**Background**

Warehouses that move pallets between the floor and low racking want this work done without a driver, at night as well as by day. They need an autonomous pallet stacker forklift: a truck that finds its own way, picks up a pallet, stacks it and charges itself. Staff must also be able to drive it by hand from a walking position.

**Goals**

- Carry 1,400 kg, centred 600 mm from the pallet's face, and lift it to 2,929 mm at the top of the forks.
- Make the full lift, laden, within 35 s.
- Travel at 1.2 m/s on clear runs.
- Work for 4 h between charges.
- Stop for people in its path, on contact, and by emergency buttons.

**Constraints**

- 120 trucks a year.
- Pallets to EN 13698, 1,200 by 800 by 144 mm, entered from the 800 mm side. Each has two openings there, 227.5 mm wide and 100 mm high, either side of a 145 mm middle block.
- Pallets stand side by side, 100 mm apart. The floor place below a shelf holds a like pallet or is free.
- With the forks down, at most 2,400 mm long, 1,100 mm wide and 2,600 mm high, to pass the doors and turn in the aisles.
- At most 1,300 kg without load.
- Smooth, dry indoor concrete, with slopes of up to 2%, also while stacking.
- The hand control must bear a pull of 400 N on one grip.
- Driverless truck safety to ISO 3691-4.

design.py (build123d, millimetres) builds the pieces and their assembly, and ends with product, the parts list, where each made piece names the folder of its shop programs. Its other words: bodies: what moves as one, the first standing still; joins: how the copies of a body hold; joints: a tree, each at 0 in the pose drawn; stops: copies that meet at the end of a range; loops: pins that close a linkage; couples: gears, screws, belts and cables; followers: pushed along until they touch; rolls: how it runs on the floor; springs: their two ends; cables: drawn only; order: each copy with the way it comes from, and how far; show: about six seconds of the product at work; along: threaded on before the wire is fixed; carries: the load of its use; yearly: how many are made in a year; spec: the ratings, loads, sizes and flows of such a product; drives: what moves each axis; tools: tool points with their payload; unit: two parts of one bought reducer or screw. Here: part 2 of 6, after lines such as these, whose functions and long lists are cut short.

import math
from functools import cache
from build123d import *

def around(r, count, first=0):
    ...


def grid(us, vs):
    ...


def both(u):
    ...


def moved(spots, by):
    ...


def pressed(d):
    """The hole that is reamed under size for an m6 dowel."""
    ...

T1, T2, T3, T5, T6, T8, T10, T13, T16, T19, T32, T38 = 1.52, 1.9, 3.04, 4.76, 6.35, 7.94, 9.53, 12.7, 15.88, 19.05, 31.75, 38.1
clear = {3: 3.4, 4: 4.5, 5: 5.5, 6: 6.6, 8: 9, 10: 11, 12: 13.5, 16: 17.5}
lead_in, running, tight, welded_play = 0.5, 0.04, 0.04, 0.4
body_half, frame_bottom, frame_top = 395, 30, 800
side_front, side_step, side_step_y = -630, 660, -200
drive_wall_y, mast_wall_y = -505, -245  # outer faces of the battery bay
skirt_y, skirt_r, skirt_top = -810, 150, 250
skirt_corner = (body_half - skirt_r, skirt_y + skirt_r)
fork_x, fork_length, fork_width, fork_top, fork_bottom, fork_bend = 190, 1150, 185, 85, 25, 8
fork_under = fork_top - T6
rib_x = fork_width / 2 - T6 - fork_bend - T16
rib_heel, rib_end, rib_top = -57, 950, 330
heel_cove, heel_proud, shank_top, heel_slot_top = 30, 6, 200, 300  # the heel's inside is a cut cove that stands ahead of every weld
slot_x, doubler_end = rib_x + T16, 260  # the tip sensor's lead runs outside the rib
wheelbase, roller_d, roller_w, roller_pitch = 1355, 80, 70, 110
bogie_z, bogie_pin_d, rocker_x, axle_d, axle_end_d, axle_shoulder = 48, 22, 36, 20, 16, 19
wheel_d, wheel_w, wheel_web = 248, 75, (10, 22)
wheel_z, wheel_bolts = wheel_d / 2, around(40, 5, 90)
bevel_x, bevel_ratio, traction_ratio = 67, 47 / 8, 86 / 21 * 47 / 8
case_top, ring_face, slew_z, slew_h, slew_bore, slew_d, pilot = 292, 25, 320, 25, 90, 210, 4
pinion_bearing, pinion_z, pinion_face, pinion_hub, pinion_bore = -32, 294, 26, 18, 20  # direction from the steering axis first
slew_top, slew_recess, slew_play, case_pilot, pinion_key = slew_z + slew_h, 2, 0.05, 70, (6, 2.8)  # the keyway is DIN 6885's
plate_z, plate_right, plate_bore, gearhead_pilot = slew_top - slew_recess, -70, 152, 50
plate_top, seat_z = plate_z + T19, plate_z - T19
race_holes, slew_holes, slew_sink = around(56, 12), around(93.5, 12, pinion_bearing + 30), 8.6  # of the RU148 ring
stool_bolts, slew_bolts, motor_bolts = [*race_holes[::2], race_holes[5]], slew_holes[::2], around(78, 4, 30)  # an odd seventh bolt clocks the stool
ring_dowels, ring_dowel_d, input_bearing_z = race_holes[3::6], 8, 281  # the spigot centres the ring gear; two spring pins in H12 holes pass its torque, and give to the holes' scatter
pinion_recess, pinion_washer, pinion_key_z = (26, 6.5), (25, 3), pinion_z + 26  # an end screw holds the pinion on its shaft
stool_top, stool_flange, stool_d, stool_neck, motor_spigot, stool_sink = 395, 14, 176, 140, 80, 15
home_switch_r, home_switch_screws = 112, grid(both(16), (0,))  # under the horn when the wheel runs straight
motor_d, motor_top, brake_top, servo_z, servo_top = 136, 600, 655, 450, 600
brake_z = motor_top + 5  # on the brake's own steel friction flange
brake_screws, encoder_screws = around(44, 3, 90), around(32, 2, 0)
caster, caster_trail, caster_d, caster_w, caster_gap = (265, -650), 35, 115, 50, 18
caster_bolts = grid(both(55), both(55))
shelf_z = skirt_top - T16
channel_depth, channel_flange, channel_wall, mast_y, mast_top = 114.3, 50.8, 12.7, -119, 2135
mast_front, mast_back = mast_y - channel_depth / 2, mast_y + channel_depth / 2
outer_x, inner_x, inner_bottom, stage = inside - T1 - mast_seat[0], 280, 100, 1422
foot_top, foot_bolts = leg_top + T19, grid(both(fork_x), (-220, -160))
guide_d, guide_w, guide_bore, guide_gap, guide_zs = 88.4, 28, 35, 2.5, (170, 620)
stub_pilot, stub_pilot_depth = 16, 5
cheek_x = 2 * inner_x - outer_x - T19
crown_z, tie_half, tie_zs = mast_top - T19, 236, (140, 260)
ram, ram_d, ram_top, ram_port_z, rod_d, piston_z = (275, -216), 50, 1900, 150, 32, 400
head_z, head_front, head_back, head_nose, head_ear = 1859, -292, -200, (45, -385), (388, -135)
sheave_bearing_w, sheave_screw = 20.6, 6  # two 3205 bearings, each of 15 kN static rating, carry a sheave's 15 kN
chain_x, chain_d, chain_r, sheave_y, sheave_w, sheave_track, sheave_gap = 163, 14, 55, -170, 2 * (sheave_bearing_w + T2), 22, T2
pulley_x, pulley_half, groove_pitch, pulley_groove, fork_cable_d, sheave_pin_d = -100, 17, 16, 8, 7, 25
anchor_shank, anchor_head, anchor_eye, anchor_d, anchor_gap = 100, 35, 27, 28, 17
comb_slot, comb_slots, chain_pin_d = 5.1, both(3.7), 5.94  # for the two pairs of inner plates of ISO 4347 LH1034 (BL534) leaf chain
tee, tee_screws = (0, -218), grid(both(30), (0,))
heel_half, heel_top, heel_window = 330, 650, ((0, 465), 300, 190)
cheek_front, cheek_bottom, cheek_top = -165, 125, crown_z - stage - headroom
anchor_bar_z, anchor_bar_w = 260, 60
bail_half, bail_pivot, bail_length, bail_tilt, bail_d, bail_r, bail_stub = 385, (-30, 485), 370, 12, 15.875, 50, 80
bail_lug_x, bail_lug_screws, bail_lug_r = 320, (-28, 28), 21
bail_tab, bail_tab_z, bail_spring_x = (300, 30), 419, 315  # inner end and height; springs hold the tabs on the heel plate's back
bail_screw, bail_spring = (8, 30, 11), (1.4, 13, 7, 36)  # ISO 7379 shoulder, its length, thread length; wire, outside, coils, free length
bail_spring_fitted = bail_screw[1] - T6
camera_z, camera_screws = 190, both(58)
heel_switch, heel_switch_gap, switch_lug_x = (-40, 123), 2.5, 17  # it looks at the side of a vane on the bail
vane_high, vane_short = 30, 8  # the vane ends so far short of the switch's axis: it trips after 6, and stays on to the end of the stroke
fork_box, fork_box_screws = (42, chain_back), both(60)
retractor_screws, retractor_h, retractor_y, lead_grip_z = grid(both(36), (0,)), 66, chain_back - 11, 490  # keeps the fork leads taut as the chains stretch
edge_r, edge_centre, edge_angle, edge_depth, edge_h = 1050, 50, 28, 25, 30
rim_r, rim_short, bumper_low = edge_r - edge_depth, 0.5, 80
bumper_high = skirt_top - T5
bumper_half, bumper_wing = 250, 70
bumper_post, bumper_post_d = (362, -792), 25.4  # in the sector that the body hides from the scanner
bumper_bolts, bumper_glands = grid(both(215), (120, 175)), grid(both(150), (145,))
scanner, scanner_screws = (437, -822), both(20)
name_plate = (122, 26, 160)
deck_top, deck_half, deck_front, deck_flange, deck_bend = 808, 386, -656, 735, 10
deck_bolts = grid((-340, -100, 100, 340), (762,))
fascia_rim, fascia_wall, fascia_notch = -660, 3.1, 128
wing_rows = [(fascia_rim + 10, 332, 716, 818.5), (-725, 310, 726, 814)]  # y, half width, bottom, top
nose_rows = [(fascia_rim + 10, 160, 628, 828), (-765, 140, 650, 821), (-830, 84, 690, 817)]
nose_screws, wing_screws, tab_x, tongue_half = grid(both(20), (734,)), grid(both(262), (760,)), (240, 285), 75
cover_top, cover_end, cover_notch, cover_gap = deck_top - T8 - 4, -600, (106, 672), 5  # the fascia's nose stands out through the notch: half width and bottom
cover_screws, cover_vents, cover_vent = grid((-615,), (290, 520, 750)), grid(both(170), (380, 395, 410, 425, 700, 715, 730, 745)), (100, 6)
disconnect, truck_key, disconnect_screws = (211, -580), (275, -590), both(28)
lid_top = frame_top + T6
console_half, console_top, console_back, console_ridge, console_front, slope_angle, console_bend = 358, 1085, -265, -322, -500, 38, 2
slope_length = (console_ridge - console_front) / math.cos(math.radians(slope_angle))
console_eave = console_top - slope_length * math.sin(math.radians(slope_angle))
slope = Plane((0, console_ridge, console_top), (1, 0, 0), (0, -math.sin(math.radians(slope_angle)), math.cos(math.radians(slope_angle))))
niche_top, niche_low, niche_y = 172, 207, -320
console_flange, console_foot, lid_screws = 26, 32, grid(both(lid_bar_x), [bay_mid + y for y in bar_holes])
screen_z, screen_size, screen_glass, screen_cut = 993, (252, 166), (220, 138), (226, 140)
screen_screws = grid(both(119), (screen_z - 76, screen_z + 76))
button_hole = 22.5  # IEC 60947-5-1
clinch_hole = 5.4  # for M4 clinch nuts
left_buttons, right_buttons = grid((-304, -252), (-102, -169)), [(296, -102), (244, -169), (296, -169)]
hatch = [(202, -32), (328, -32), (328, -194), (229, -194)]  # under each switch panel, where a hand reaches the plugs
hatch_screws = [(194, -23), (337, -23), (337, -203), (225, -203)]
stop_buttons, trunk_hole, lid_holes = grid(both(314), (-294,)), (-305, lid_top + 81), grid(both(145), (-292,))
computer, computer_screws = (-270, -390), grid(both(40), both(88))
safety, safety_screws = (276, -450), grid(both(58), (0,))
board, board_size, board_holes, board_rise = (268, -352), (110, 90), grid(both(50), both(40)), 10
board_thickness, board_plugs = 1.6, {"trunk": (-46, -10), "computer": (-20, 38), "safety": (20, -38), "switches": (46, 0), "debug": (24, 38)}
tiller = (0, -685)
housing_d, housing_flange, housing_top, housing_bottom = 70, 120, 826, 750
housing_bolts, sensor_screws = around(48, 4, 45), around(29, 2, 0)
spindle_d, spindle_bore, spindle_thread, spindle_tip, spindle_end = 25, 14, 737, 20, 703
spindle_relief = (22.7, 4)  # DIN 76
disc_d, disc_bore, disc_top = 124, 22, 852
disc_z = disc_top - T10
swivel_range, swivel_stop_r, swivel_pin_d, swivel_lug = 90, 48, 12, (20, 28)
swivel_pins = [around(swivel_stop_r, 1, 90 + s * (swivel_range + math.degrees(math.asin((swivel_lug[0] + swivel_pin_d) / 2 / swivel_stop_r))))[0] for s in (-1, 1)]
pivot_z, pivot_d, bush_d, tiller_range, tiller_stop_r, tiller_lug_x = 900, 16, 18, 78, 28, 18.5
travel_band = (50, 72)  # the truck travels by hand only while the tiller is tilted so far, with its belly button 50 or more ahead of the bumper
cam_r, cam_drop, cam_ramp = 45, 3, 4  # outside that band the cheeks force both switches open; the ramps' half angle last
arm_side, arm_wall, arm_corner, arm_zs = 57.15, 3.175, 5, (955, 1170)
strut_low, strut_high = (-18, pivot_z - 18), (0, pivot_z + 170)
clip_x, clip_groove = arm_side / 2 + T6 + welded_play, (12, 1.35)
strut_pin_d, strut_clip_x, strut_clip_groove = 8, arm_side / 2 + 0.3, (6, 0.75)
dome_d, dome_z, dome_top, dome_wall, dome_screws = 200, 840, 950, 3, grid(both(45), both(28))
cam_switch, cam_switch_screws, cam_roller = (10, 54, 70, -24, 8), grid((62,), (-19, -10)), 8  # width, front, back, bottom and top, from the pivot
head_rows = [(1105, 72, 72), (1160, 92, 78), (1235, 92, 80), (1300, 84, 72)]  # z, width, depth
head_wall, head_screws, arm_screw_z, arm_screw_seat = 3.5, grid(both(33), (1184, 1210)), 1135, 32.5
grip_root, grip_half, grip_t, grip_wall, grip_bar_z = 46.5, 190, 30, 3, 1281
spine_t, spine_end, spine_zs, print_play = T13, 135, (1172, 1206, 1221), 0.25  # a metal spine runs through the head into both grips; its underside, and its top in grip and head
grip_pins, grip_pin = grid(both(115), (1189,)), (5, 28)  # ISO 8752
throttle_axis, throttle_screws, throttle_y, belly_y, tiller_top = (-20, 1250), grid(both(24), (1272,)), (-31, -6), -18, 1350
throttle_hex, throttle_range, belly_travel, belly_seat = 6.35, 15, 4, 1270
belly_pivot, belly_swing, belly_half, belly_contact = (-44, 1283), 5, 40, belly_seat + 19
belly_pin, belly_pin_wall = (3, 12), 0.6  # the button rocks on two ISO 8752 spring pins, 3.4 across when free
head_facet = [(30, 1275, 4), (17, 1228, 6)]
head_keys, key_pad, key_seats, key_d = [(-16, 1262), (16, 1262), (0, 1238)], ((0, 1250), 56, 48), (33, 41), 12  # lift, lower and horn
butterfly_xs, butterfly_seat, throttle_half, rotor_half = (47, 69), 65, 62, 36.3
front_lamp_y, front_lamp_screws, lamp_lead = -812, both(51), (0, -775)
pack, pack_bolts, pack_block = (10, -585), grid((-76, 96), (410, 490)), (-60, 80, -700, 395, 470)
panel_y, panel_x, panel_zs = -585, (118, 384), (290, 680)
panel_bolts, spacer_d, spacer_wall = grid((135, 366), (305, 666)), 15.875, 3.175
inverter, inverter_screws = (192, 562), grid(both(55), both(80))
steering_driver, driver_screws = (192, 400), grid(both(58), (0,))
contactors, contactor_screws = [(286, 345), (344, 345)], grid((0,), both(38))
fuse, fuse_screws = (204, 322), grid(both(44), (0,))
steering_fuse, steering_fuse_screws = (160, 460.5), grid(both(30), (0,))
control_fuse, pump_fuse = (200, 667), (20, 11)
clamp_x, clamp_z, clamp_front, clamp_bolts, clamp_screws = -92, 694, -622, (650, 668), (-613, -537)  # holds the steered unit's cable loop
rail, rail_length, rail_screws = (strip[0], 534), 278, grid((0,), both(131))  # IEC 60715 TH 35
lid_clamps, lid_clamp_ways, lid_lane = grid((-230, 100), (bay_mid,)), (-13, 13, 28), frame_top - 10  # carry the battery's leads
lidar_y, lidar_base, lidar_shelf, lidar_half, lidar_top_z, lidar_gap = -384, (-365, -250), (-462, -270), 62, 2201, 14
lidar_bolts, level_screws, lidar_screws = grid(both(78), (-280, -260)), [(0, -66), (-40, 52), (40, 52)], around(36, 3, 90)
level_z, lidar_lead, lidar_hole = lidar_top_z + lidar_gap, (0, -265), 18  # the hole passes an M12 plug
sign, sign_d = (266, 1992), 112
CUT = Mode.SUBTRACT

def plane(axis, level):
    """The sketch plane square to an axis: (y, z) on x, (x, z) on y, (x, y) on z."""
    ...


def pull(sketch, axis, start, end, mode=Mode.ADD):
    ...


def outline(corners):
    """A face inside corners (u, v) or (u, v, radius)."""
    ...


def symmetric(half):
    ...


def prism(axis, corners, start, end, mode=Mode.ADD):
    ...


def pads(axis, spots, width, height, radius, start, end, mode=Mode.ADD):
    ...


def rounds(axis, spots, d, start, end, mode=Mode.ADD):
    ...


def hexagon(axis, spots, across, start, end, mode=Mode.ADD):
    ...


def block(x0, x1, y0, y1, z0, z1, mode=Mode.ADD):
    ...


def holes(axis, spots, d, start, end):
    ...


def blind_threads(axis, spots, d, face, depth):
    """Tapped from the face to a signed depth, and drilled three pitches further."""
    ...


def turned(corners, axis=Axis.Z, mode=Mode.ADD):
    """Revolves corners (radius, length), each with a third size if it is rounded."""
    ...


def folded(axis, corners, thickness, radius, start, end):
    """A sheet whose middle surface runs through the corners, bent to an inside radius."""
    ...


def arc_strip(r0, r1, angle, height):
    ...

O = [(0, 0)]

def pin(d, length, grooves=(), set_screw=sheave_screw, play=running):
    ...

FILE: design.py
def make_heel_plate():
    centre, width, height = heel_window
    with BuildPart() as part:
        prism("y", symmetric([(heel_half, fork_top, 6), (heel_half, heel_top, 20)]), 0, -T13)
        pads("y", [centre], width, height, 30, 0, -T13, CUT)
        pads("y", [(0, camera_z)], 84, 26, 8, 0, -T13, CUT)
        holes("y", grid(camera_screws, (camera_z,)), 5, 0, -T13)
        pads("y", [(0, heel_switch[1])], 16, vane_high + 16, 5, 0, -T13, CUT)
        for x, s in grid(both(fork_x), (-1, 1)):
            block(x + s * (rib_x - welded_play), x + s * (slot_x + T13 + welded_play), 0, -T13, fork_top, heel_slot_top + welded_play, CUT)
        holes("y", grid(both(bail_lug_x), [bail_pivot[1] + z for z in bail_lug_screws]), clear[6], 0, -T13)
        holes("y", grid(both(bail_spring_x), (bail_tab_z,)), 6, 0, -T13)
    return part.part


def make_carriage_cheek():
    with BuildPart() as part:
        prism("x", [(cheek_front, cheek_bottom, 20), (rib_heel - 28, cheek_bottom, 40), (rib_heel, fork_under + T13), (-T13, fork_under + T13), (-T13, heel_top - 10),
                    (mast_back - 20, cheek_top), (cheek_front, cheek_top, 20)], -T19 / 2, T19 / 2)
        pads("x", [(-95, 450)], 70, 200, 30, -T19, T19, CUT)
        holes("x", grid((mast_y,), guide_zs), stub_pilot, -T19, T19)
    return part.part


def make_anchor_bar():
    with BuildPart() as part:
        pads("z", O, 2 * cheek_x, anchor_bar_w, 0, 0, T19)
        holes("z", grid(both(chain_x), (0,)), clear[16], 0, T19)
        holes("z", moved(grid(fork_box_screws, (0,)), (fork_box[0], 0)) + moved(retractor_screws, (pulley_x, 0)), 5, 0, T19)
    return part.part


def make_bail_lug():
    y = bail_pivot[0]
    with BuildPart() as part:
        prism("x", [(-T13, -40), (y - bail_lug_r, -40, 10), (y - bail_lug_r, 40, 10), (-T13, 40)], -T13 / 2, T13 / 2)
        holes("x", [(y, 0)], 17, -T13, T13)
        blind_threads("y", grid((0,), bail_lug_screws), 6, -T13, -15)
    return part.part


def make_heel_bail():
    end = bail_half - bail_stub
    with BuildPart() as part:
        with BuildLine(Plane.XZ) as path:
            FilletPolyline([(-end, 0), (-bail_half, 0), (-bail_half, -bail_length), (bail_half, -bail_length), (bail_half, 0), (end, 0)], radius=bail_r)
        with BuildSketch(Plane.YZ.offset(-end)):
            Circle(bail_d / 2)
        sweep(path=path.line)
    return part.part


def make_bail_tab():
    (tip, high), root = bail_tab, bail_half - bail_d / 2
    with BuildPart() as part:
        prism("y", [(root, -high / 2), (root, high / 2), (tip, high / 2, 10), (tip, -high / 2, 10)], -T6 / 2, T6 / 2)
        pads("y", [(bail_spring_x, 0)], bail_screw[0] + 1, bail_screw[0] + 5, 4, -T6, T6, CUT)
    return part.part


def make_bail_vane():
    bar = (bail_pivot[0] + bail_length * math.sin(math.radians(bail_tilt)), bail_pivot[1] - bail_length * math.cos(math.radians(bail_tilt)))
    end, z = heel_switch[0] + vane_short, heel_switch[1]
    with BuildPart() as part:
        prism("x", [(end, z - vane_high / 2, 3), (heel_proud, z - vane_high / 2), (bar[0], z - 12), (bar[0], z + 12), (heel_proud, z + vane_high / 2), (end, z + vane_high / 2, 3)], -T5 / 2, T5 / 2)
        holes("x", [bar], bail_d + welded_play, -T5, T5)
    return part.part


def make_switch_lug():
    y, z = heel_switch
    with BuildPart() as part:
        prism("x", [(-T13, z - 20), (y - 17, z - 20, 10), (y - 17, z + 20, 10), (-T13, z + 20)], 0, T6)
        holes("x", [heel_switch], 18, 0, T6)  # M18 x 1
    return part.part


def make_bail_spring():
    wire, outer = bail_spring[:2]
    with BuildPart() as part:
        add(ring(outer - 2 * wire, outer, bail_spring_fitted))
    return part.part


# ---------------------------------------------------------------- bumper


def bumper_deck(top):
    (tip_x, tip_y), (corner_x, corner_y) = around(rim_r, 1, edge_angle - 90)[0], skirt_corner
    with BuildPart() as part:
        with BuildSketch():
            with BuildLine():
                ThreePointArc((-tip_x, edge_centre + tip_y), (0, edge_centre - rim_r), (tip_x, edge_centre + tip_y))
                Polyline((tip_x, edge_centre + tip_y), (tip_x, -745), (body_half + 20, corner_y - 20), (-body_half - 20, corner_y - 20), (-tip_x, -745), (-tip_x, edge_centre + tip_y))
            make_face()
            with Locations((0, corner_y)):
                RectangleRounded(2 * body_half + 2, 2 * skirt_r, skirt_r - 1, mode=CUT)
        extrude(amount=T5)
        if top:
            holes("z", [(s * scanner[0] + x, scanner[1]) for s, x in grid((-1, 1), scanner_screws)], clear[5], 0, T5)
    return part.part


def make_bumper_bottom():
    return bumper_deck(False)


def make_bumper_top():
    return bumper_deck(True)


def make_bumper_rim():
    with BuildPart() as part:
        arc_strip(rim_r - T3, rim_r, edge_angle - rim_short, edge_h - T5)
    return part.part


def make_bumper_back():
    x, y = bumper_half - T6 / 2, skirt_y - T6 / 2
    with BuildPart() as part:
        folded("z", [(-x, skirt_y - bumper_wing), (-x, y), (x, y), (x, skirt_y - bumper_wing)], T6, 8, bumper_low + T5, bumper_high)
        holes("y", bumper_bolts, clear[8], skirt_y, skirt_y - T6)
        holes("y", bumper_glands, 24, skirt_y, skirt_y - T6)
    return part.part


def make_bumper_post():
    with BuildPart() as part:
        rounds("z", O, bumper_post_d, 0, bumper_high - bumper_low - T5)
    return part.part


def plain_plate(width, height):
    with BuildPart() as part:
        pads("y", O, width, height, 3, 0, -T1)
    return part.part


def make_name_plate():
    return plain_plate(*name_plate[:2])


def make_nose_plate():
    return plain_plate(62, 28)


def make_number_sign():
    with BuildPart() as part:
        rounds("y", O, sign_d, 0, -T1)
    return part.part


# ---------------------------------------------------------------- deck, fascia and console


def make_deck():
    z, wing_y, nose_y = deck_top - T8 / 2, wing_rows[-1][0] + fascia_wall, nose_rows[-1][0] + fascia_wall
    with BuildPart() as part:
        folded("x", [(drive_wall_y - T8 / 2, deck_flange), (drive_wall_y - T8 / 2, z), (deck_front, z)], T8, deck_bend, -deck_half, deck_half)
        for s in (-1, 1):
            folded("x", [(deck_front, z), (wing_y + T8 / 2, z), (wing_y + T8 / 2, 744)], T8, deck_bend, s * tab_x[0], s * tab_x[1])
            prism("z", [(s * deck_half, side_front), (s * deck_half, deck_front), (s * (deck_half - 40), deck_front)], deck_top, deck_top - T8, CUT)
        prism("z", symmetric([(tongue_half, deck_front), (tongue_half, -750), (45, -790)]), deck_top, deck_top - T8)
        folded("x", [(-790, z), (nose_y + T8 / 2, z), (nose_y + T8 / 2, 718)], T8, deck_bend, -45, 45)
        holes("y", deck_bolts, clear[8], drive_wall_y, drive_wall_y - T8)
        holes("y", wing_screws, 6, wing_y, wing_y + T8)
        holes("y", nose_screws, 6, nose_y, nose_y + T8)
        holes("z", [tiller], housing_d + 0.5, deck_top, deck_top - T8)
        holes("z", moved(housing_bolts, tiller), 8, deck_top, deck_top - T8)
        holes("z", [disconnect, truck_key], button_hole, deck_top, deck_top - T8)
        holes("z", moved(grid((0,), disconnect_screws), disconnect), clear[5], deck_top, deck_top - T8)
        holes("z", [lamp_lead], 12, deck_top, deck_top - T8)
    return part.part


@cache
def fascia_form(wall):
    """The fascia's outside (wall = 0), or the surface that lies so far within it."""
    with BuildPart() as form:
        for rows in (wing_rows, nose_rows):
            with BuildPart(mode=Mode.PRIVATE) as lobe:
                for y, half, bottom, top in rows:
                    with BuildSketch(plane("y", y)):
                        with Locations((0, (bottom + top) / 2)):
                            Rectangle(2 * half, top - bottom)
                loft(ruled=True)
                if wall:
                    offset(amount=-wall, kind=Kind.INTERSECTION)
                fillet([e for e in lobe.edges() if e.center().Y < fascia_rim], 16 - wall)
            add(lobe.part)
    return form.part


def make_fascia():
    with BuildPart() as part:
        add(fascia_form(0))
        add(fascia_form(fascia_wall), mode=CUT)
        split(bisect_by=plane("y", fascia_rim))
        rounds("z", [tiller], fascia_notch, deck_top, deck_top + 30, CUT)
        block(*both(fascia_notch / 2), tiller[1], fascia_rim, deck_top, deck_top + 30, CUT)
        holes("z", [lamp_lead], 12, deck_top, deck_top + 30)
        holes("y", nose_screws, 8, nose_rows[-1][0], nose_rows[-1][0] + 2 * fascia_wall)
        holes("y", wing_screws, 8, wing_rows[-1][0], wing_rows[-1][0] + 2 * fascia_wall)  # with room for the ABS to grow
    return part.part


def make_drive_cover():  # keeps hands out of the drive compartment
    x, y = body_half + T2 / 2, skirt_y - T2 / 2
    with BuildPart() as part:
        folded("z", [(-x, cover_end), (-x, y), (x, y), (x, cover_end)], T2, skirt_r, skirt_top + 2, cover_top)
        block(*both(cover_notch[0]), skirt_y + 1, skirt_y - T2 - 1, cover_notch[1], cover_top + 1, CUT)
        holes("x", cover_screws, clear[6], *both(body_half + T2))
        pads("y", cover_vents, *cover_vent, 2.9, skirt_y, skirt_y - T2, CUT)
    return part.part


def make_cover_top():  # closes the cover as far as the fascia; the left one is turned over
    (root_y, root, *_), (wing_y, wing, *_) = wing_rows
    nose_y, nose = nose_rows[1][:2]
    with BuildPart() as part:
        prism("z", [(cover_notch[0], skirt_y), (nose + cover_gap, nose_y), (nose + 2 * cover_gap, wing_y - cover_gap), (wing + cover_gap, wing_y - cover_gap), (root + cover_gap, root_y),
                    (root + cover_gap, side_front - 2), (body_half, side_front - 2), (body_half, skirt_y, skirt_r)], 0, T2)
    return part.part


def make_battery_lid():
    with BuildPart() as part:
        prism("z", symmetric([(body_half, drive_wall_y, 5), (body_half, mast_wall_y, 5)]), 0, T6)
        holes("z", lid_screws, clear[8], 0, T6)
        holes("z", lid_holes, 44, 0, T6)
        holes("z", moved(computer_screws, computer) + moved(safety_screws, safety) + lid_clamps, 5, 0, T6)
        holes("z", moved(board_holes, board), 3, 0, T6)
    return part.part


def console_profile(inset):
    """Back, top, slope and front of the console, so far under its skin."""
    ridge, eave = inset * math.tan(math.radians(slope_angle / 2)), inset * math.tan(math.radians(45 - slope_angle / 2))
    return [(console_back - inset, lid_top), (console_back - inset, console_top - inset), (console_ridge + ridge, console_top - inset), (console_front + inset, console_eave - eave), (console_front + inset, lid_top)]


def make_console_shell():
    half = console_half - T2
    with BuildPart() as part:
        folded("x", [(console_back - T2 / 2, console_top - console_flange), *console_profile(T2 / 2)[1:]], T2, console_bend, -half, half)
        block(-niche_top, niche_top, console_front, niche_y + T2, lid_top, console_top, CUT)
        block(-niche_low, niche_low, console_front, console_front + 6, lid_top, console_eave + 6, CUT)
        with BuildSketch(slope) as flare:
            add(outline(symmetric([(niche_top, -8), (niche_low, 12 - slope_length), (niche_low, -slope_length)])))
        extrude(flare.sketch, amount=2 * T2, both=True, mode=CUT)
        with BuildSketch(slope) as hatches:
            for s in (-1, 1):
                add(outline([(s * u, v, 8) for u, v in hatch]))
                with Locations(*[(s * u, v) for u, v in hatch_screws]):
                    Circle(clinch_hole / 2)
        extrude(hatches.sketch, amount=2 * T2, both=True, mode=CUT)
        holes("z", stop_buttons, button_hole, console_top, console_top - T2)
    return part.part


def make_console_back():
    with BuildPart() as part:
        block(*both(console_half - T2), console_back, console_back - T2, lid_top, console_top - console_flange)
        holes("y", [trunk_hole], 20, console_back, console_back - T2)
    return part.part


def console_side(s):
    x, z = s * (console_half - T2 / 2), lid_top + T2 / 2
    back, top, ridge, eave, front = console_profile(0)
    with BuildPart() as part:
        prism("x", [(back[0], lid_top + 8), (*top, 4), ridge, eave, (front[0], lid_top + 8)], s * console_half, s * (console_half - T2))
        folded("y", [(x, lid_top + 8), (x, z), (x + s * console_foot, z)], T2, console_bend, console_front + 3, console_back - 3)
        holes("z", [(u, v) for u, v in lid_screws if u * s > 0], 10, lid_top, lid_top + T2)
    return part.part


def make_left_console_side():
    return console_side(-1)


def make_right_console_side():
    return console_side(1)


def make_console_niche():
    back, front = (niche_top + T2 / 2, niche_y + T2 / 2), (niche_low + 2, console_front + T2 + 0.5)
    with BuildPart() as part:
        folded("z", [(-front[0], front[1]), (-back[0], back[1]), back, front], T2, console_bend, lid_top, console_top - T2 - 0.4)
        for s in (-1, 1):
            run = Vector(s * (front[0] - back[0]), front[1] - back[1], 0)
            fall = math.tan(math.radians(slope_angle)) * abs(run.Y)
            with BuildSketch(Plane((s * back[0], back[1], console_top - T2 - 0.4), run, run.cross(Vector(0, 0, 1)))) as gable:
                add(outline([(3, 0), (run.length + 3, -fall), (run.length + 3, 0)]))
            extrude(gable.sketch, amount=T2, both=True, mode=CUT)
        pads("y", [(0, screen_z)], *screen_cut, 3, niche_y, niche_y + T2, CUT)
        holes("y", screen_screws, clinch_hole, niche_y, niche_y + T2)
    return part.part


def switch_panel(s, buttons):
    with BuildPart() as part:
        prism("z", [(s * (niche_top + 12), -14, 5), (s * (console_half - 12), -14, 5), (s * (console_half - 12), 14 - slope_length, 5), (s * (niche_low + 10), 14 - slope_length, 5)], 0, T3)
        holes("z", buttons, button_hole, 0, T3)
        holes("z", [(s * u, v) for u, v in hatch_screws], clear[4], 0, T3)
    return part.part


def make_left_switch_panel():
    return switch_panel(-1, left_buttons)


def make_right_switch_panel():
    return switch_panel(1, right_buttons)


def make_drive_panel():
    with BuildPart() as part:
        prism("y", [(x, z, 8) for x, z in [(panel_x[0], panel_zs[0]), (panel_x[1], panel_zs[0]), (panel_x[1], panel_zs[1]), (panel_x[0], panel_zs[1])]], 0, T6)
        holes("y", panel_bolts, clear[8], 0, T6)
        holes("y", moved(inverter_screws, inverter), 6, 0, T6)
        holes("y", moved(driver_screws, steering_driver) + moved(fuse_screws, fuse) + moved(steering_fuse_screws, steering_fuse) + moved(steering_fuse_screws, control_fuse), 5, 0, T6)
        holes("y", moved(rail_screws, rail) + [s for at in contactors for s in moved(contactor_screws, at)], 5, 0, T6)
    return part.part


def make_panel_spacer():
    with BuildPart() as part:
        rounds("z", O, spacer_d, 0, drive_wall_y - panel_y - T6)
        holes("z", O, spacer_d - 2 * spacer_wall, 0, drive_wall_y - panel_y - T6)
    return part.part


def make_loop_bracket():
    y, z = drive_wall_y - T5 / 2, clamp_z - T5 / 2
    with BuildPart() as part:
        folded("x", [(y, clamp_bolts[0] - 12), (y, z), (clamp_front, z)], T5, 5, -13, 13)
        holes("y", grid((0,), clamp_bolts), clear[6], drive_wall_y, drive_wall_y - T5)
        holes("z", grid((0,), clamp_screws), 4, clamp_z, clamp_z - T5)
    return part.part


def make_can_board():
    with BuildPart() as part:
        pads("z", O, *board_size, 0, 0, board_thickness)
        holes("z", board_holes, 3.2, 0, board_thickness)
    return part.part


# ---------------------------------------------------------------- tiller


def make_tiller_housing():  # seats for two 6005 bearings
    low, top, r, seat = housing_bottom - deck_top, housing_top - deck_top, housing_d / 2, (47 - tight / 2) / 2
    with BuildPart() as part:
        turned([(seat + lead_in, low), (r - 1, low), (r, low + 1), (r, 0), (housing_flange / 2, 0), (housing_flange / 2, top - 1), (housing_flange / 2 - 1, top), (seat + lead_in, top),
                (seat, top - lead_in), (seat, top - 12), (21, top - 12), (21, low + 12), (seat, low + 12), (seat, low + lead_in)])
        holes("z", housing_bolts, clear[8], 0, top)
        holes("z", swivel_pins, pressed(swivel_pin_d), 0, top)
        blind_threads("z", sensor_screws, 4, low, 12)
    return part.part


def make_lamp_bracket():
    y = front_lamp_y - tiller[1]
    with BuildPart() as part:
        prism("z", symmetric([(60, y - 16, 8), (60, 60, 55)]), 0, T3)
        holes("z", O, 42, 0, T3)
        holes("z", swivel_pins, swivel_pin_d + 1, 0, T3)
        holes("z", housing_bolts, clear[8], 0, T3)
        holes("z", grid(front_lamp_screws, (y,)), clear[5], 0, T3)
        holes("z", [(0, lamp_lead[1] - tiller[1])], 12, 0, T3)
    return part.part


def make_tiller_spindle():
    z, relief = lambda level: level - disc_top, housing_bottom - 1 - disc_top
    r, tip, bore, spigot = (spindle_d + 0.01) / 2, (spindle_tip - running) / 2, spindle_bore / 2, disc_bore / 2 - 0.1
    with BuildPart() as part:
        turned([(bore, 0), (spigot - lead_in, 0), (spigot, -lead_in), (spigot, z(disc_z)), (15.5, z(disc_z)), (15.5, z(housing_top)), (r, z(housing_top)), (r, relief + spindle_relief[1]),
                (spindle_relief[0] / 2, relief + spindle_relief[1]), (spindle_relief[0] / 2, relief), (spindle_d / 2, relief), (spindle_d / 2, z(spindle_thread) + 1.2), (spindle_d / 2 - 1.2, z(spindle_thread)), (tip, z(spindle_thread)),
                (tip, z(spindle_end) + lead_in), (tip - lead_in, z(spindle_end)), (bore, z(spindle_end))])
    return part.part


def make_tiller_disc():
    with BuildPart() as part:
        rounds("z", O, disc_d, 0, T10)
        holes("z", O, disc_bore, 0, T10)
        holes("z", dome_screws, 5, 0, T10)
    return part.part


def make_swivel_lug():  # meets the two pins in the housing
    with BuildPart() as part:
        pads("z", [(0, swivel_stop_r - 4)], *swivel_lug, 2, 0, -T8)
    return part.part


def make_tiller_lug():
    foot, (back, low, high) = disc_top - pivot_z, cam_switch[2:]
    with BuildPart() as part:
        prism("x", [(-42, foot), (42, foot), (42, low - 10, 6), (back, low, 4), (back, high, 4), (36, 26, 24), (-42, 26, 24)], -T10 / 2, T10 / 2)
        holes("x", cam_switch_screws, 3, -T10, T10)
        holes("x", O, bush_d, -T10, T10)
        holes("x", [(tiller_stop_r, 0)], pressed(10), -T10, T10)
        holes("x", [(strut_low[0], strut_low[1] - pivot_z)], pressed(strut_pin_d), -T10, T10)
    return part.part


def make_tiller_cheek():
    foot, half, play = arm_zs[0] - pivot_z, arm_side / 2 - 5, math.degrees(lead_in / tiller_stop_r)
    (first, last), spot = travel_band, lambda r, tilt: around(r, 1, -tilt)[0]
    with BuildPart() as part:
        with BuildSketch(plane("x", -T6 / 2)) as sketch:
            Circle(cam_r)
            add(outline(symmetric([(half, 0), (half, foot + 45, 8)])))
            with BuildSketch(mode=Mode.PRIVATE) as notch:
                with BuildLine():
                    ThreePointArc(*[spot(cam_r - cam_drop, tilt) for tilt in (first + cam_ramp, (first + last) / 2, last - cam_ramp)])
                    Polyline(spot(cam_r - cam_drop, last - cam_ramp), spot(cam_r, last + cam_ramp), spot(2 * cam_r, (first + last) / 2), spot(cam_r, first - cam_ramp), spot(cam_r - cam_drop, first + cam_ramp))
                make_face()
            add(notch.sketch, mode=CUT)
            Circle(pivot_d / 2, mode=CUT)
            with Locations((strut_low[0], strut_low[1] - pivot_z)):
                Circle(4.5, mode=CUT)  # the strut's pin is driven in through this
            SlotArc(Edge.make_circle(tiller_stop_r, start_angle=play - tiller_range, end_angle=-play), 10 + 2 * lead_in, mode=CUT)
        pull(sketch, "x", 0, T6)
    return part.part


def make_tiller_arm():
    length = arm_zs[1] - arm_zs[0]
    with BuildPart() as part:
        pads("z", O, arm_side, arm_side, arm_corner, 0, length)
        pads("z", O, arm_side - 2 * arm_wall, arm_side - 2 * arm_wall, arm_corner - arm_wall, 0, length, CUT)
        holes("x", [(0, strut_high[1] - arm_zs[0])], strut_pin_d, -arm_side, arm_side)
        holes("y", [(0, arm_screw_z - arm_zs[0])], clear[5], -arm_side, arm_side)
    return part.part


def clipped_pin(d, half, groove, end, play=running):
    """A pin with a groove for a DIN 6799 clip so far each side of its middle."""
    with BuildPart() as part:
        add(pin(d, 2 * (half + end), play=play))
        for s in (-1, 1):
            add(ring(groove[0], d, s * groove[1], s * half), mode=CUT)
    return part.part


def make_pivot_pin():
    return clipped_pin(pivot_d, clip_x, clip_groove, 5)


def make_strut_axle():  # of 5/16 inch bright bar
    return clipped_pin(strut_pin_d, strut_clip_x, strut_clip_groove, 4, play=0.06)


def make_tiller_dome():
    r, top, foot = dome_d / 2, dome_top - dome_z, disc_top - dome_z
    skin = lambda w: [(0, 0), (r - w, 0), (r - w, 34, 30), (r - 34 - w / 2, top - w, 34 - w), (0, top - w)]
    with BuildPart() as part:
        turned(skin(0))
        turned(skin(dome_wall), mode=CUT)
        rounds("z", dome_screws, 16, foot, top - 2)
        holes("z", dome_screws, 10.5, foot + 7, top)
        holes("z", dome_screws, clear[5], foot, top)
        prism("x", [(-r, 30), (-45, 30), (-45, top - 20), (arm_side / 2 + 4, top - 20), (arm_side / 2 + 4, top), (-r, top)], -clip_x - 1, clip_x + 1, CUT)
    return part.part


@cache
def head_form(wall):
    with BuildPart() as form:
        for k, (z, width, depth) in enumerate(head_rows):
            with BuildSketch(Plane.XY.offset(z - pivot_z + wall * ((k == 0) - (k == len(head_rows) - 1)))):
                RectangleRounded(width - 2 * wall, depth - 2 * wall, 13 - wall)
        loft()
    return form.part


def head_shell(s):
    """One half of the tiller head: s = -1 faces the driver and holds the inserts, s = 1 takes their screws."""
    lower = lambda spots: moved(spots, (0, -pivot_z))
    screws, arm_screw, socket_top = lower(head_screws), lower([(0, arm_screw_z)]), arm_zs[1] - pivot_z
    with BuildPart() as part:
        add(head_form(0))
        add(head_form(head_wall).split(Plane.XY.offset(socket_top)), mode=CUT)
        pads("z", O, arm_side + 0.5, arm_side + 0.5, 5, head_rows[0][0] - pivot_z, socket_top, CUT)  # a solid socket round the arm
        block(-60, 60, 0, -s * 60, 0, 500, CUT)
        for side in (-1, 1):  # flats for the grips
            block(side * (grip_root - 0.3), side * 60, -60, 60, 0, 500, CUT)
        rounds("y", screws, 14, s * spine_t / 2, s * 37)
        rounds("y", arm_screw, 16, s * arm_side / 2, s * 36)
        block(-60, 60, *both(spine_t / 2), spine_zs[0] - print_play - pivot_z, spine_zs[2] + print_play - pivot_z, CUT)
        holes("x", lower([(0, grip_bar_z)]), 14.5, -60, 60)
        holes("y", arm_screw, clear[5], 0, s * 50)
        if s < 0:
            hexagon("y", arm_screw, 8.4, -arm_screw_seat, -50, CUT)
            rounds("y", lower(throttle_screws), 12, throttle_y[0], -37)
            holes("y", screws, 6, -spine_t / 2, -spine_t / 2 - 18)
            holes("y", lower(throttle_screws), 5, throttle_y[0], throttle_y[0] - 5.8)
            holes("x", lower([throttle_axis]), 13.2, -60, 60)
            holes("z", [(0, belly_y)], 13, 380, 410)
            prism("y", symmetric([(x, z - pivot_z, r) for x, z, r in head_facet]), -37.5, -43)
            pads("x", lower([(belly_pivot[0] + 2.6, belly_pivot[1])]), 13.8, 8.6, 4, *both(belly_half - 3.4))  # the belly button's knuckle
            for side in (-1, 1):
                holes("x", lower([belly_pivot]), belly_pin[0], side * belly_half, side * (belly_half - belly_pin[1] - 1))
        else:
            holes("y", screws, clear[5], 0, 50)
            holes("y", screws, 9.5, 14, 50)
            holes("y", arm_screw, 9.5, arm_screw_seat, 50)
            pads("y", lower(key_pad[:1]), *key_pad[1:], 10, *key_seats)
            holes("y", lower(head_keys), key_d + 0.3, *key_seats)
            block(-6.5, 6.5, 0, 8.5, 390, 410, CUT)  # the belly button's hook passes here
    return part.part


def make_head_front():
    return head_shell(-1)


def make_head_back():
    return head_shell(1)

def grip_form(wall):
    """The loop of a grip (wall = 0), or the room that lies so far within it."""
    z = lambda level: level - pivot_z
    top, under = grip_bar_z + 16, grip_bar_z - 15
    with BuildPart(mode=Mode.PRIVATE) as form:
        with BuildSketch(plane("y", wall - grip_t / 2)) as loop:
            add(outline([(20, z(1108)), (135, z(1150), 90), (grip_half, z(1215), 50), (grip_half, z(top), 55), (20, z(top)), (20, z(under)), (grip_half - 29, z(under), 25), (grip_half - 29, z(1215), 24), (20, z(1222))]))
            if wall:
                offset(amount=-wall)
        pull(loop, "y", wall - grip_t / 2, grip_t / 2 - wall)
        fillet([e for e in form.edges() if abs(e.center().Y) > 1 and e.center().X > 30], 12 - wall)
        split(bisect_by=Plane.YZ.offset(grip_root + 3 * wall))
    return form.part


def make_grip():
    z, (low, high, _) = lambda level: level - pivot_z, spine_zs
    with BuildPart(mode=Mode.PRIVATE) as room:
        add(grip_form(grip_wall))
        block(0, spine_end + 8, *both(grip_t), z(low - 7), z(high + 27), CUT)  # solid round the spine
    with BuildPart() as part:
        add(grip_form(0))
        add(room.part, mode=CUT)
        block(0, spine_end + 1, *both(spine_t / 2 + print_play), z(low - print_play), z(high + print_play), CUT)
        rounds("x", [(0, z(grip_bar_z))], 14, 37, grip_root)
        holes("x", [(0, z(grip_bar_z)), (0, z(1150))], 7, 30, 60)  # the powder is blown out through these
        holes("y", [(x, z(level)) for x, level in grip_pins if x > 0], grip_pin[0] + 2 * print_play, *both(grip_t))
    return part.part


def make_grip_spine():  # the keys' leads cross in its notch
    low, high, top = spine_zs
    with BuildPart() as part:
        prism("y", symmetric([(spine_end, low, 6), (spine_end, high, 6), (grip_root - 4, high, 3), (grip_root - 4, top, 3), (23, top, 3), (23, 1195, 6)]), *both(spine_t / 2))
        holes("y", head_screws, clear[5], *both(spine_t))
        holes("y", grip_pins, grip_pin[0], *both(spine_t))
    return part.part


def butterfly(s):
    """Its screw draws the hub up against the throttle's rotor."""
    inner, outer = (s * x for x in butterfly_xs)
    with BuildPart() as part:
        prism("x", [(13, -2, 8), (-2, 15, 15), (-14, 47, 4), (-25, 43, 4), (-12, 4, 14), (-24, -17, 4), (-15, -24, 4)], inner, outer)
        fillet(part.faces().filter_by(Axis.X).edges(), 2)
        rounds("x", O, 12, s * rotor_half, inner)
        hexagon("x", O, throttle_hex + 0.25, 0, s * (throttle_half + lead_in), CUT)
        holes("x", O, clear[3], 0, outer)
        holes("x", O, 6.5, s * butterfly_seat, outer)
    return part.part


def make_left_butterfly():
    return butterfly(-1)


def make_right_butterfly():
    return butterfly(1)


def make_throttle_shaft():
    with BuildPart() as part:
        hexagon("x", O, throttle_hex, *both(throttle_half))
        for s in (-1, 1):
            blind_threads("x", O, 3, s * throttle_half, -s * 9)
    return part.part


def make_belly_button():
    """It rocks on pins low at its front, so that a body's push has a lever of about 30 to 43 at every tilt of the tiller. A hook under the head's roof stops its return."""
    z = lambda level: level - pivot_z
    low, top, roof = z(1277), z(tiller_top), z(head_rows[-1][0])
    seat, hook = roof + 6, roof - head_wall
    with BuildPart() as part:
        prism("x", [(-52, low, 5), (-52, top, 30), (26, top, 24), (26, seat, 3), (-38, seat), (-38, low, 4)], *both(belly_half))
        fillet(part.faces().filter_by(Axis.X).edges(), 2.5)
        prism("x", [(-49, low), (-49, top - 3, 27), (23, top - 3, 21), (23, low)], *both(belly_half - 3), CUT)
        rounds("z", [(0, belly_y)], 8, z(belly_contact) + 4, top - 2)
        with Locations((0, belly_y, z(belly_contact) + 4)):
            Sphere(4)
        prism("x", [(1, top - 2), (1, hook - 4), (14, hook - 4), (14, hook), (6, hook), (6, top - 2)], -6, 6)
        holes("x", [(belly_pivot[0], z(belly_pivot[1]))], belly_pin[0] + 0.3, *both(belly_half))
    return part.part


# ---------------------------------------------------------------- mast head


def make_scanner_base():
    with BuildPart() as part:
        prism("z", symmetric([(92, lidar_base[1], 6), (92, head_front - 4, 6), (lidar_half + 8, head_front - 20), (lidar_half + 8, lidar_base[0] - 6, 6)]), 0, T6)
        holes("z", lidar_bolts, clear[8], 0, T6)
        holes("z", [lidar_lead], lidar_hole, 0, T6)
    return part.part


def make_scanner_bracket():
    x, top, (front, back) = lidar_half - T5 / 2, lidar_top_z - mast_top - T6, lidar_shelf
    with BuildPart() as part:
        folded("y", [(-x, 0), (-x, top - T5 / 2), (x, top - T5 / 2), (x, 0)], T5, 5, front, back)
        prism("x", [(front, top - 14), (lidar_base[0], 0), (front, 0)], -lidar_half, lidar_half, CUT)
        prism("x", [(-395, top - 26, 2.5), (-358, 10, 4), (-325, 10, 4), (-335, top - 26, 4)], -lidar_half, lidar_half, CUT)
        holes("z", moved(level_screws, (0, lidar_y)), clear[6], top, top - T5)
    return part.part


def make_levelling_plate():
    with BuildPart() as part:
        prism("z", symmetric([(60, -78, 30), (60, 66, 10)]), 0, T5)
        holes("z", level_screws, clear[6], 0, T5)
        holes("z", lidar_screws, clear[5], 0, T5)
    return part.part


# ---------------------------------------------------------------- standard parts

screw_heads = {"ISO4762": {3: (5.5, 3), 4: (7, 4), 5: (8.5, 5), 6: (10, 6), 8: (13, 8), 10: (16, 10), 12: (18, 12), 16: (24, 16)},
               "ISO7380": {4: (7.6, 2.2), 5: (9.5, 2.75), 6: (10.5, 3.3), 8: (14, 4.4)}, "ISO4017": {8: (13, 5.3), 12: (18, 7.5), 16: (24, 10)}}
bearing_sizes = {"6204": (20, 28.6, 47, 14), "3205": (25, 33.6, 52, sheave_bearing_w), "6005": (25, 32, 47, 12), "guide": (guide_bore, 56, guide_d, guide_w)}


@cache
def screw(standard, d, length):
    with BuildPart() as part:
        turned([(0, -length), (d / 2 - 0.6, -length), (d / 2, 0.6 - length), (d / 2, 0), (0, 0)])
        across, high = screw_heads.get(standard, {}).get(d, (d, 0))
        if standard == "ISO4017":
            hexagon("z", O, across, 0, high)
        elif standard == "ISO10642":
            turned([(0, 0), (1.12 * d, 0), (d / 2, -0.62 * d), (0, -0.62 * d)])
            hexagon("z", O, 2 * d / 3, 0, -d / 2, CUT)
        else:
            if high:
                top = across * (0.45 if standard == "ISO4762" else 0.25)
                turned([(0, 0), (across / 2, 0), (across / 2, high * (0.9 if standard == "ISO4762" else 0.3)), (top, high), (0, high)])
            hexagon("z", O, d * (0.8 if standard == "ISO4762" else 0.42), high, high - d / (2 if standard == "ISO4762" else 3), CUT)
    return part.part


@cache
def ring(bore, d, length, start=0):
    with BuildPart() as part:
        rounds("z", O, d, start, start + length)
        if bore:
            holes("z", O, bore, start, start + length)
    return part.part


@cache
def nut(d, across, high):
    with BuildPart() as part:
        hexagon("z", O, across, 0, high)
        holes("z", O, d, 0, high)
    return part.part


@cache
def key(side, length):  # DIN 6885 A
    with BuildPart() as part:
        with BuildSketch(Plane.YZ):
            SlotOverall(length, side, rotation=90)
        extrude(amount=side)
    return part.part


def inner_ring(size):
    bore, race, d, width = bearing_sizes[size]
    return ring(bore, race, width)


def outer_ring(size):
    bore, race, d, width = bearing_sizes[size]
    return ring(race + 0.6, d, width)


@cache
def e_clip(groove, d, thick):  # DIN 6799
    with BuildPart() as part:
        add(ring(groove, d, thick))
        block(0, d, *both(0.42 * groove), 0, thick, CUT)
    return part.part


@cache
def shoulder_screw():  # ISO 7379
    d, length, thread = bail_screw
    with BuildPart() as part:
        turned([(0, -thread), (3, -thread), (3, 0), (d / 2, 0), (d / 2, length), (6.5, length), (6.5, length + 5.5), (0, length + 5.5)])
        hexagon("z", O, 4, length + 5.5, length + 2, CUT)
    return part.part


@cache
def clinch_nut():
    with BuildPart() as part:
        turned([(2, -0.9), (2.7, -0.9), (2.7, 0), (3.95, 0), (3.95, 2), (2, 2)])
    return part.part




@cache
def tyre(bore, d, width):
    with BuildPart() as part:
        turned([(bore / 2, -width / 2), (d / 2, -width / 2, 5), (d / 2, width / 2, 5), (bore / 2, width / 2)])
    return part.part


def make_roller_hub():
    side = [(31, roller_w / 2), (23.49, roller_w / 2), (23.49, axle_shoulder), (20, axle_shoulder)]
    with BuildPart() as part:
        turned([*side, *[(r, -z) for r, z in reversed(side)]])
    return part.part


def make_caster_plate():
    top = shelf_z - T2
    with BuildPart() as part:
        pads("z", O, 140, 140, 10, top, top - 14)
        rounds("z", O, 112, top - 14, top - 40)
        turned([(0, top - 4), (45, top - 4), (45, top - 26), (30, top - 26), (30, top - 40), (0, top - 40)], mode=CUT)
        holes("z", caster_bolts, 10, top, top - 14)
    return part.part


def make_caster_fork():
    top, axle = shelf_z - T2, (caster_trail, caster_d / 2)
    with BuildPart() as part:
        turned([(0, top - 4.1), (44.95, top - 4.1), (44.95, top - 25.9), (29.95, top - 25.9), (29.95, top - 40.2), (52, top - 40.2), (52, top - 52), (32, top - 52), (32, 125), (0, 125)])
        prism("x", [(-30, 130), (-30, 95, 15), (axle[0] - 10, axle[1] - 26, 16), (axle[0] + 28, axle[1] - 14, 16), (axle[0] + 10, 130)], 0.5 - caster_gap / 2, caster_gap / 2 - 0.5)
        rounds("x", [axle], 19.94, -caster_gap / 2 - caster_w - 4, caster_gap / 2 + caster_w + 4)
        for s in (-1, 1):
            hexagon("x", [axle], 27, s * (caster_gap / 2 + caster_w + 0.3), s * (caster_gap / 2 + caster_w + 6))
    return part.part


def make_drive_rim():
    (near, far), half = wheel_web, wheel_w / 2
    with BuildPart() as part:
        turned([(25, near), (80, near), (88, -half), (100, -half), (100, half), (88, half), (80, far), (25, far)], Axis.X)
        holes("x", wheel_bolts, clear[10], near, far)
    return part.part


def make_wheel_shaft():
    near, far = wheel_web
    with BuildPart() as part:
        turned([(0, near), (24.98, near), (24.98, far), (52, far), (52, far + 14), (17.48, far + 14), (17.48, 84), (48, 84), (48, 78), (74, 82.5), (74, 97), (17.48, 97), (17.48, 117), (0, 117)], Axis.X)
        holes("x", wheel_bolts, 10, far, far + 14)
    return part.part


def make_gear_case():
    axle, column = Axis((0, 0, wheel_z), (1, 0, 0)), [(bevel_x, 0)]
    with BuildPart() as part:
        turned([(0, 42), (84, 42, 3), (84, 104, 8), (42, 106), (40, 123, 4), (0, 123)], axle)
        block(42, 100, -42, 42, wheel_z, 256)
        rounds("z", O, 144, 253, case_top)
        rounds("z", column, 124, 253, case_top)
        rounds("z", O, case_pilot - running, case_top, case_top + pilot)
        turned([(0, 42), (31, 42), (31, 64), (77, 64), (77, 100), (31, 100), (31, 118), (0, 118)], axle, CUT)
        holes("z", column, 40, 168, 262)
        holes("z", column, 113, 259, 278)
        holes("z", O, 44, 259, case_top + pilot)
        holes("z", O, 62, input_bearing_z, case_top + pilot)
        holes("z", ring_dowels, ring_dowel_d, case_top, case_top - 12)
        holes("z", stool_bolts, 8, case_top, 278)
        hexagon("x", [(0, wheel_z - 60)], 17, 104, 110)  # oil plug
    return part.part


def make_bevel_shaft():
    with BuildPart() as part:
        turned([(0, 173), (9.5, 173), (14, 198), (8.48, 198), (8.48, 261), (54.5, 261), (54.5, 276), (0, 276)])
    return part.part


def make_motor_pinion():  # runs in the gearbox's own input bearing, 20 over its teeth
    with BuildPart() as part:
        turned([(0, 260), (12, 260), (12, 279), (17.48, 279), (17.48, 320), (9, 320), (9, 283), (0, 283)])
        block(0, 11.9, -3, 3, 283, 320, CUT)
    return part.part


def make_slewing_inner_ring():
    with BuildPart() as part:
        turned([(slew_bore / 2, 0), (73.5, 0), (73.5, 7), (79, slew_h / 2), (73.5, slew_h - 7), (73.5, slew_h), (slew_bore / 2, slew_h)])
        holes("z", race_holes, clear[8], 0, slew_h)
    return part.part


def make_slewing_outer_ring():
    with BuildPart() as part:
        turned([(slew_d / 2, 0), (73.6, 0), (73.6, 7), (79.1, slew_h / 2), (73.6, slew_h - 7), (73.6, slew_h), (slew_d / 2, slew_h)])
        holes("z", slew_holes, clear[8], 0, slew_h)
        holes("z", slew_holes, 14, 0, slew_sink)
    return part.part


motor_studs = [(x, 78, 605) for x in (-20, 0, 20)]


def rating_plate(r, angle, height):
    with BuildPart() as part:
        arc_strip(r - 2, r, angle, height)
    return part.part


def make_traction_motor_case():
    r = motor_d / 2
    with BuildPart() as part:
        turned([(21, stool_top - pilot), (motor_spigot / 2 - 0.02, stool_top - pilot), (motor_spigot / 2 - 0.02, stool_top), (stool_d / 2, stool_top), (stool_d / 2, stool_top + 12), (r, stool_top + 12), (r, stool_top + 24), (r - 2, stool_top + 24),
                (r - 2, motor_top - 62), (r, motor_top - 62), (r, motor_top, 4), (21, motor_top), (21, motor_top - 16), (r - 7, motor_top - 16), (r - 7, stool_top + 14), (21, stool_top + 14)])
        block(-32, 32, r - 7, 88, 555, 595)
        rounds("z", around(r - 1, 4, 45), 9, stool_top + 12, motor_top - 10)  # over the tie rods
        add(Pos(0, 0, 434) * rating_plate(r - 1, 35, 96))
        rounds("z", [(x, y) for x, y, z in motor_studs], 12, 595, motor_studs[0][2])
        holes("z", motor_bolts, clear[8], stool_top, stool_top + 12)
        holes("z", brake_screws, 6, motor_top, motor_top - 14)
    return part.part


def make_traction_rotor():
    with BuildPart() as part:
        turned([(0, 284), (9.01, 284), (9.01, 321), (9.98, 321), (9.98, 435), (35.5, 435), (35.5, 555), (9.98, 555), (9.98, 622), (5.98, 622), (5.98, brake_top + 22), (0, brake_top + 22)])
        with BuildSketch(Plane.YZ.offset(5.5)):
            with Locations((0, 302)):
                SlotOverall(28, 6, rotation=90)
        extrude(amount=6, mode=CUT)
        hexagon("z", O, 24, brake_z + 0.5, brake_z + 14)  # the brake's splined hub
    return part.part


def make_brake_flange():
    with BuildPart() as part:
        add(ring(34, 102, brake_z - motor_top, motor_top))
        holes("z", brake_screws, clear[6], motor_top, brake_z)
    return part.part


def make_brake_disc():
    with BuildPart() as part:
        rounds("z", O, 76, brake_z + 0.1, brake_z + 7)
        hexagon("z", O, 24.05, brake_z, brake_z + 7, CUT)
    return part.part


def make_brake_armature():
    with BuildPart() as part:
        add(ring(34, 102, 8, brake_z + 7.1))
        holes("z", brake_screws, 10.2, brake_z, brake_top)
    return part.part


def make_brake_magnet():
    with BuildPart() as part:
        add(ring(34, 102, brake_top - brake_z - 15.4, brake_z + 15.4))  # air gap 0.3
        rounds("z", brake_screws, 10, brake_z, brake_z + 16)  # hollow adjusting screws
        holes("z", brake_screws, clear[6], brake_z, brake_top)
        holes("z", encoder_screws, 4, brake_top, brake_top - 11)
    return part.part


def make_motor_encoder():
    with BuildPart() as part:
        turned([(6.02, brake_top), (37, brake_top), (37, brake_top + 4), (25, brake_top + 4), (25, brake_top + 28, 3), (0, brake_top + 28), (0, brake_top + 24), (6.02, brake_top + 24)])
        holes("z", encoder_screws, clear[4], brake_top, brake_top + 4)
    return part.part


def make_gearhead_case():
    with BuildPart() as part:
        pads("z", O, 88, 88, 9, plate_top, plate_top + 10)
        turned([(0, plate_top - pilot), (gearhead_pilot / 2 - 0.02, plate_top - pilot), (gearhead_pilot / 2 - 0.02, plate_top), (40, plate_top), (40, 400), (38, 400), (38, 404), (40, 404), (40, 432), (42, 432), (42, servo_z), (0, servo_z)])
        turned([(0, plate_top - pilot), (12.52, plate_top - pilot), (12.52, 385), (32, 385), (32, 440), (8, 440), (8, servo_z), (0, servo_z)], mode=CUT)
        holes("z", around(50, 4, 45), clear[6], plate_top, plate_top + 10)
        add(Pos(0, 0, 407) * Rot(0, 0, -pinion_bearing) * rating_plate(40.7, 32, 22))
    return part.part


shaft_end = pinion_z + pinion_recess[1] + lead_in


def make_gearhead_carrier():
    with BuildPart() as part:
        turned([(0, shaft_end), (pinion_bore / 2 - 0.01, shaft_end), (pinion_bore / 2 - 0.01, pinion_z + pinion_face + pinion_hub), (12.48, pinion_z + pinion_face + pinion_hub), (12.48, 385.1), (30, 385.1), (30, 412), (0, 412)])
        rounds("z", around(19, 3), 24, 412, 439.9)  # planets
        holes("z", O, 6, shaft_end, shaft_end + 16)  # DIN 332 centre thread
        with BuildSketch(Plane.YZ.offset(6.5)):
            with Locations((0, pinion_key_z)):
                SlotOverall(32, 6, rotation=90)
        extrude(amount=6, mode=CUT)
    return part.part


def make_servo_case():
    with BuildPart() as part:
        turned([(7.02, servo_z), (40, servo_z), (40, servo_top - 45), (42, servo_top - 45), (42, servo_top - 35), (36, servo_top - 35), (34, servo_top, 8), (0, servo_top), (0, servo_top - 30), (7.02, servo_top - 30),
                (7.02, servo_top - 45), (36, servo_top - 45), (36, servo_z + 10), (7.02, servo_z + 10)])
        rounds("z", [(-13, 0)], 24, servo_top - 2, servo_top + 22)  # power plug
        rounds("z", [(13, 0)], 18, servo_top - 2, servo_top + 18)  # encoder plug
        add(Pos(0, 0, servo_z + 14) * Rot(0, 0, -pinion_bearing) * rating_plate(40.7, 40, 44))
    return part.part


def make_home_switch():
    with BuildPart() as part:
        unit(20, 16, 8, (42, 12), home_switch_screws, 4, radius=2)
    return part.part


def make_servo_rotor():
    with BuildPart() as part:
        turned([(0, 413), (6.5, 413), (6.5, 441), (6.98, 441), (6.98, servo_z + 20), (20, servo_z + 20), (20, servo_top - 55), (6.98, servo_top - 55), (6.98, servo_top - 31), (0, servo_top - 31)])
    return part.part


# ---------------------------------------------------------------- chain pins and hydraulics (bought)


def make_anchor_pin():
    r, half = chain_pin_d / 2, anchor_d / 2
    with BuildPart() as part:
        turned([(0, half + 2), (4.5, half + 2), (4.5, half), (r, half), (r, -half - 0.2), (2.5, -half - 0.2), (2.5, -half - 0.95), (r, -half - 0.95), (r, -half - 3), (0, -half - 3)])
    return part.part


def make_ram_barrel():
    top, full = ram_top - foot_top, piston_z + 40 + stage - foot_top
    with BuildPart() as part:
        turned([(0, 0), (ram_d / 2, 0), (ram_d / 2, top - 2), (ram_d / 2 - 2, top), (rod_d / 2 + 0.03, top), (rod_d / 2 + 0.03, full), (20, full), (20, piston_z - foot_top), (4, piston_z - foot_top), (4, 45), (0, 45)])
        holes("z", O, 12, 0, 26)
        holes("x", [(0, ram_port_z - foot_top)], 16.66, -ram_d, -11)  # G3/8
        holes("x", [(0, ram_port_z - foot_top)], 8, -12, 0)
    return part.part


def make_ram_rod():
    top = crown_z - piston_z
    with BuildPart() as part:
        turned([(0, 0), (19.97, 0), (19.97, 40), (rod_d / 2, 40), (rod_d / 2, top), (0, top)])
        holes("z", O, 12, top, top - 26)
    return part.part


def make_burst_valve():
    with BuildPart() as part:
        rounds("z", O, 16.66, -12, 0)
        hexagon("z", O, 24, 0, 28)
        rounds("z", O, 18, 28, 45)
        holes("z", O, 8, -12, 45)
    return part.part


def make_hose_tee():
    high = ram_port_z - foot_top
    with BuildPart() as part:
        pads("z", O, 76, 30, 4, 0, 6)
        block(-17, 17, -15, 15, 0, high + 25)
        holes("x", [(0, high)], 8, -17, 17)
        holes("z", O, 8, high, high + 25)
        holes("z", tee_screws, clear[6], 0, 6)
    return part.part


tank_bottom, tank_top, pump_motor_top, gear_pump, valve, filler, pump_port = 252, 388, 690, (pack[0], -670), (-42, -678), (100, -738), (-42, -535)


def make_valve_block():
    x0, x1, front, low, high = pack_block
    with BuildPart() as part:
        block(x0, x1, front, drive_wall_y, low, high)
        pads("y", [(pack[0], 450)], 196, 104, 8, drive_wall_y, drive_wall_y - 10)
        holes("y", pack_bolts, clear[8], drive_wall_y, drive_wall_y - 10)
        rounds("z", [gear_pump], 56, low, tank_top)
        rounds("z", [gear_pump], 48, tank_top, tank_top - 12)
        pads("z", [gear_pump], 70, 80, 16, tank_top - 12, tank_top - 80)  # gear pump
        rounds("z", [gear_pump], 16, tank_top - 80, tank_bottom + 28)
        rounds("z", [gear_pump], 60, tank_bottom + 28, tank_bottom + 10)  # strainer
        hexagon("y", [(45, 440)], 24, front, front - 26)  # relief valve
        hexagon("y", [(0, 425), (-38, 425)], 19, front, front - 10)  # check valve, gauge port
        hexagon("z", [(52, -676)], 22, high, high + 45)  # pressure switch
        hexagon("z", [pump_port], 22, high, high + 22)
        holes("z", [valve], 20, high, high - 20)
    return part.part
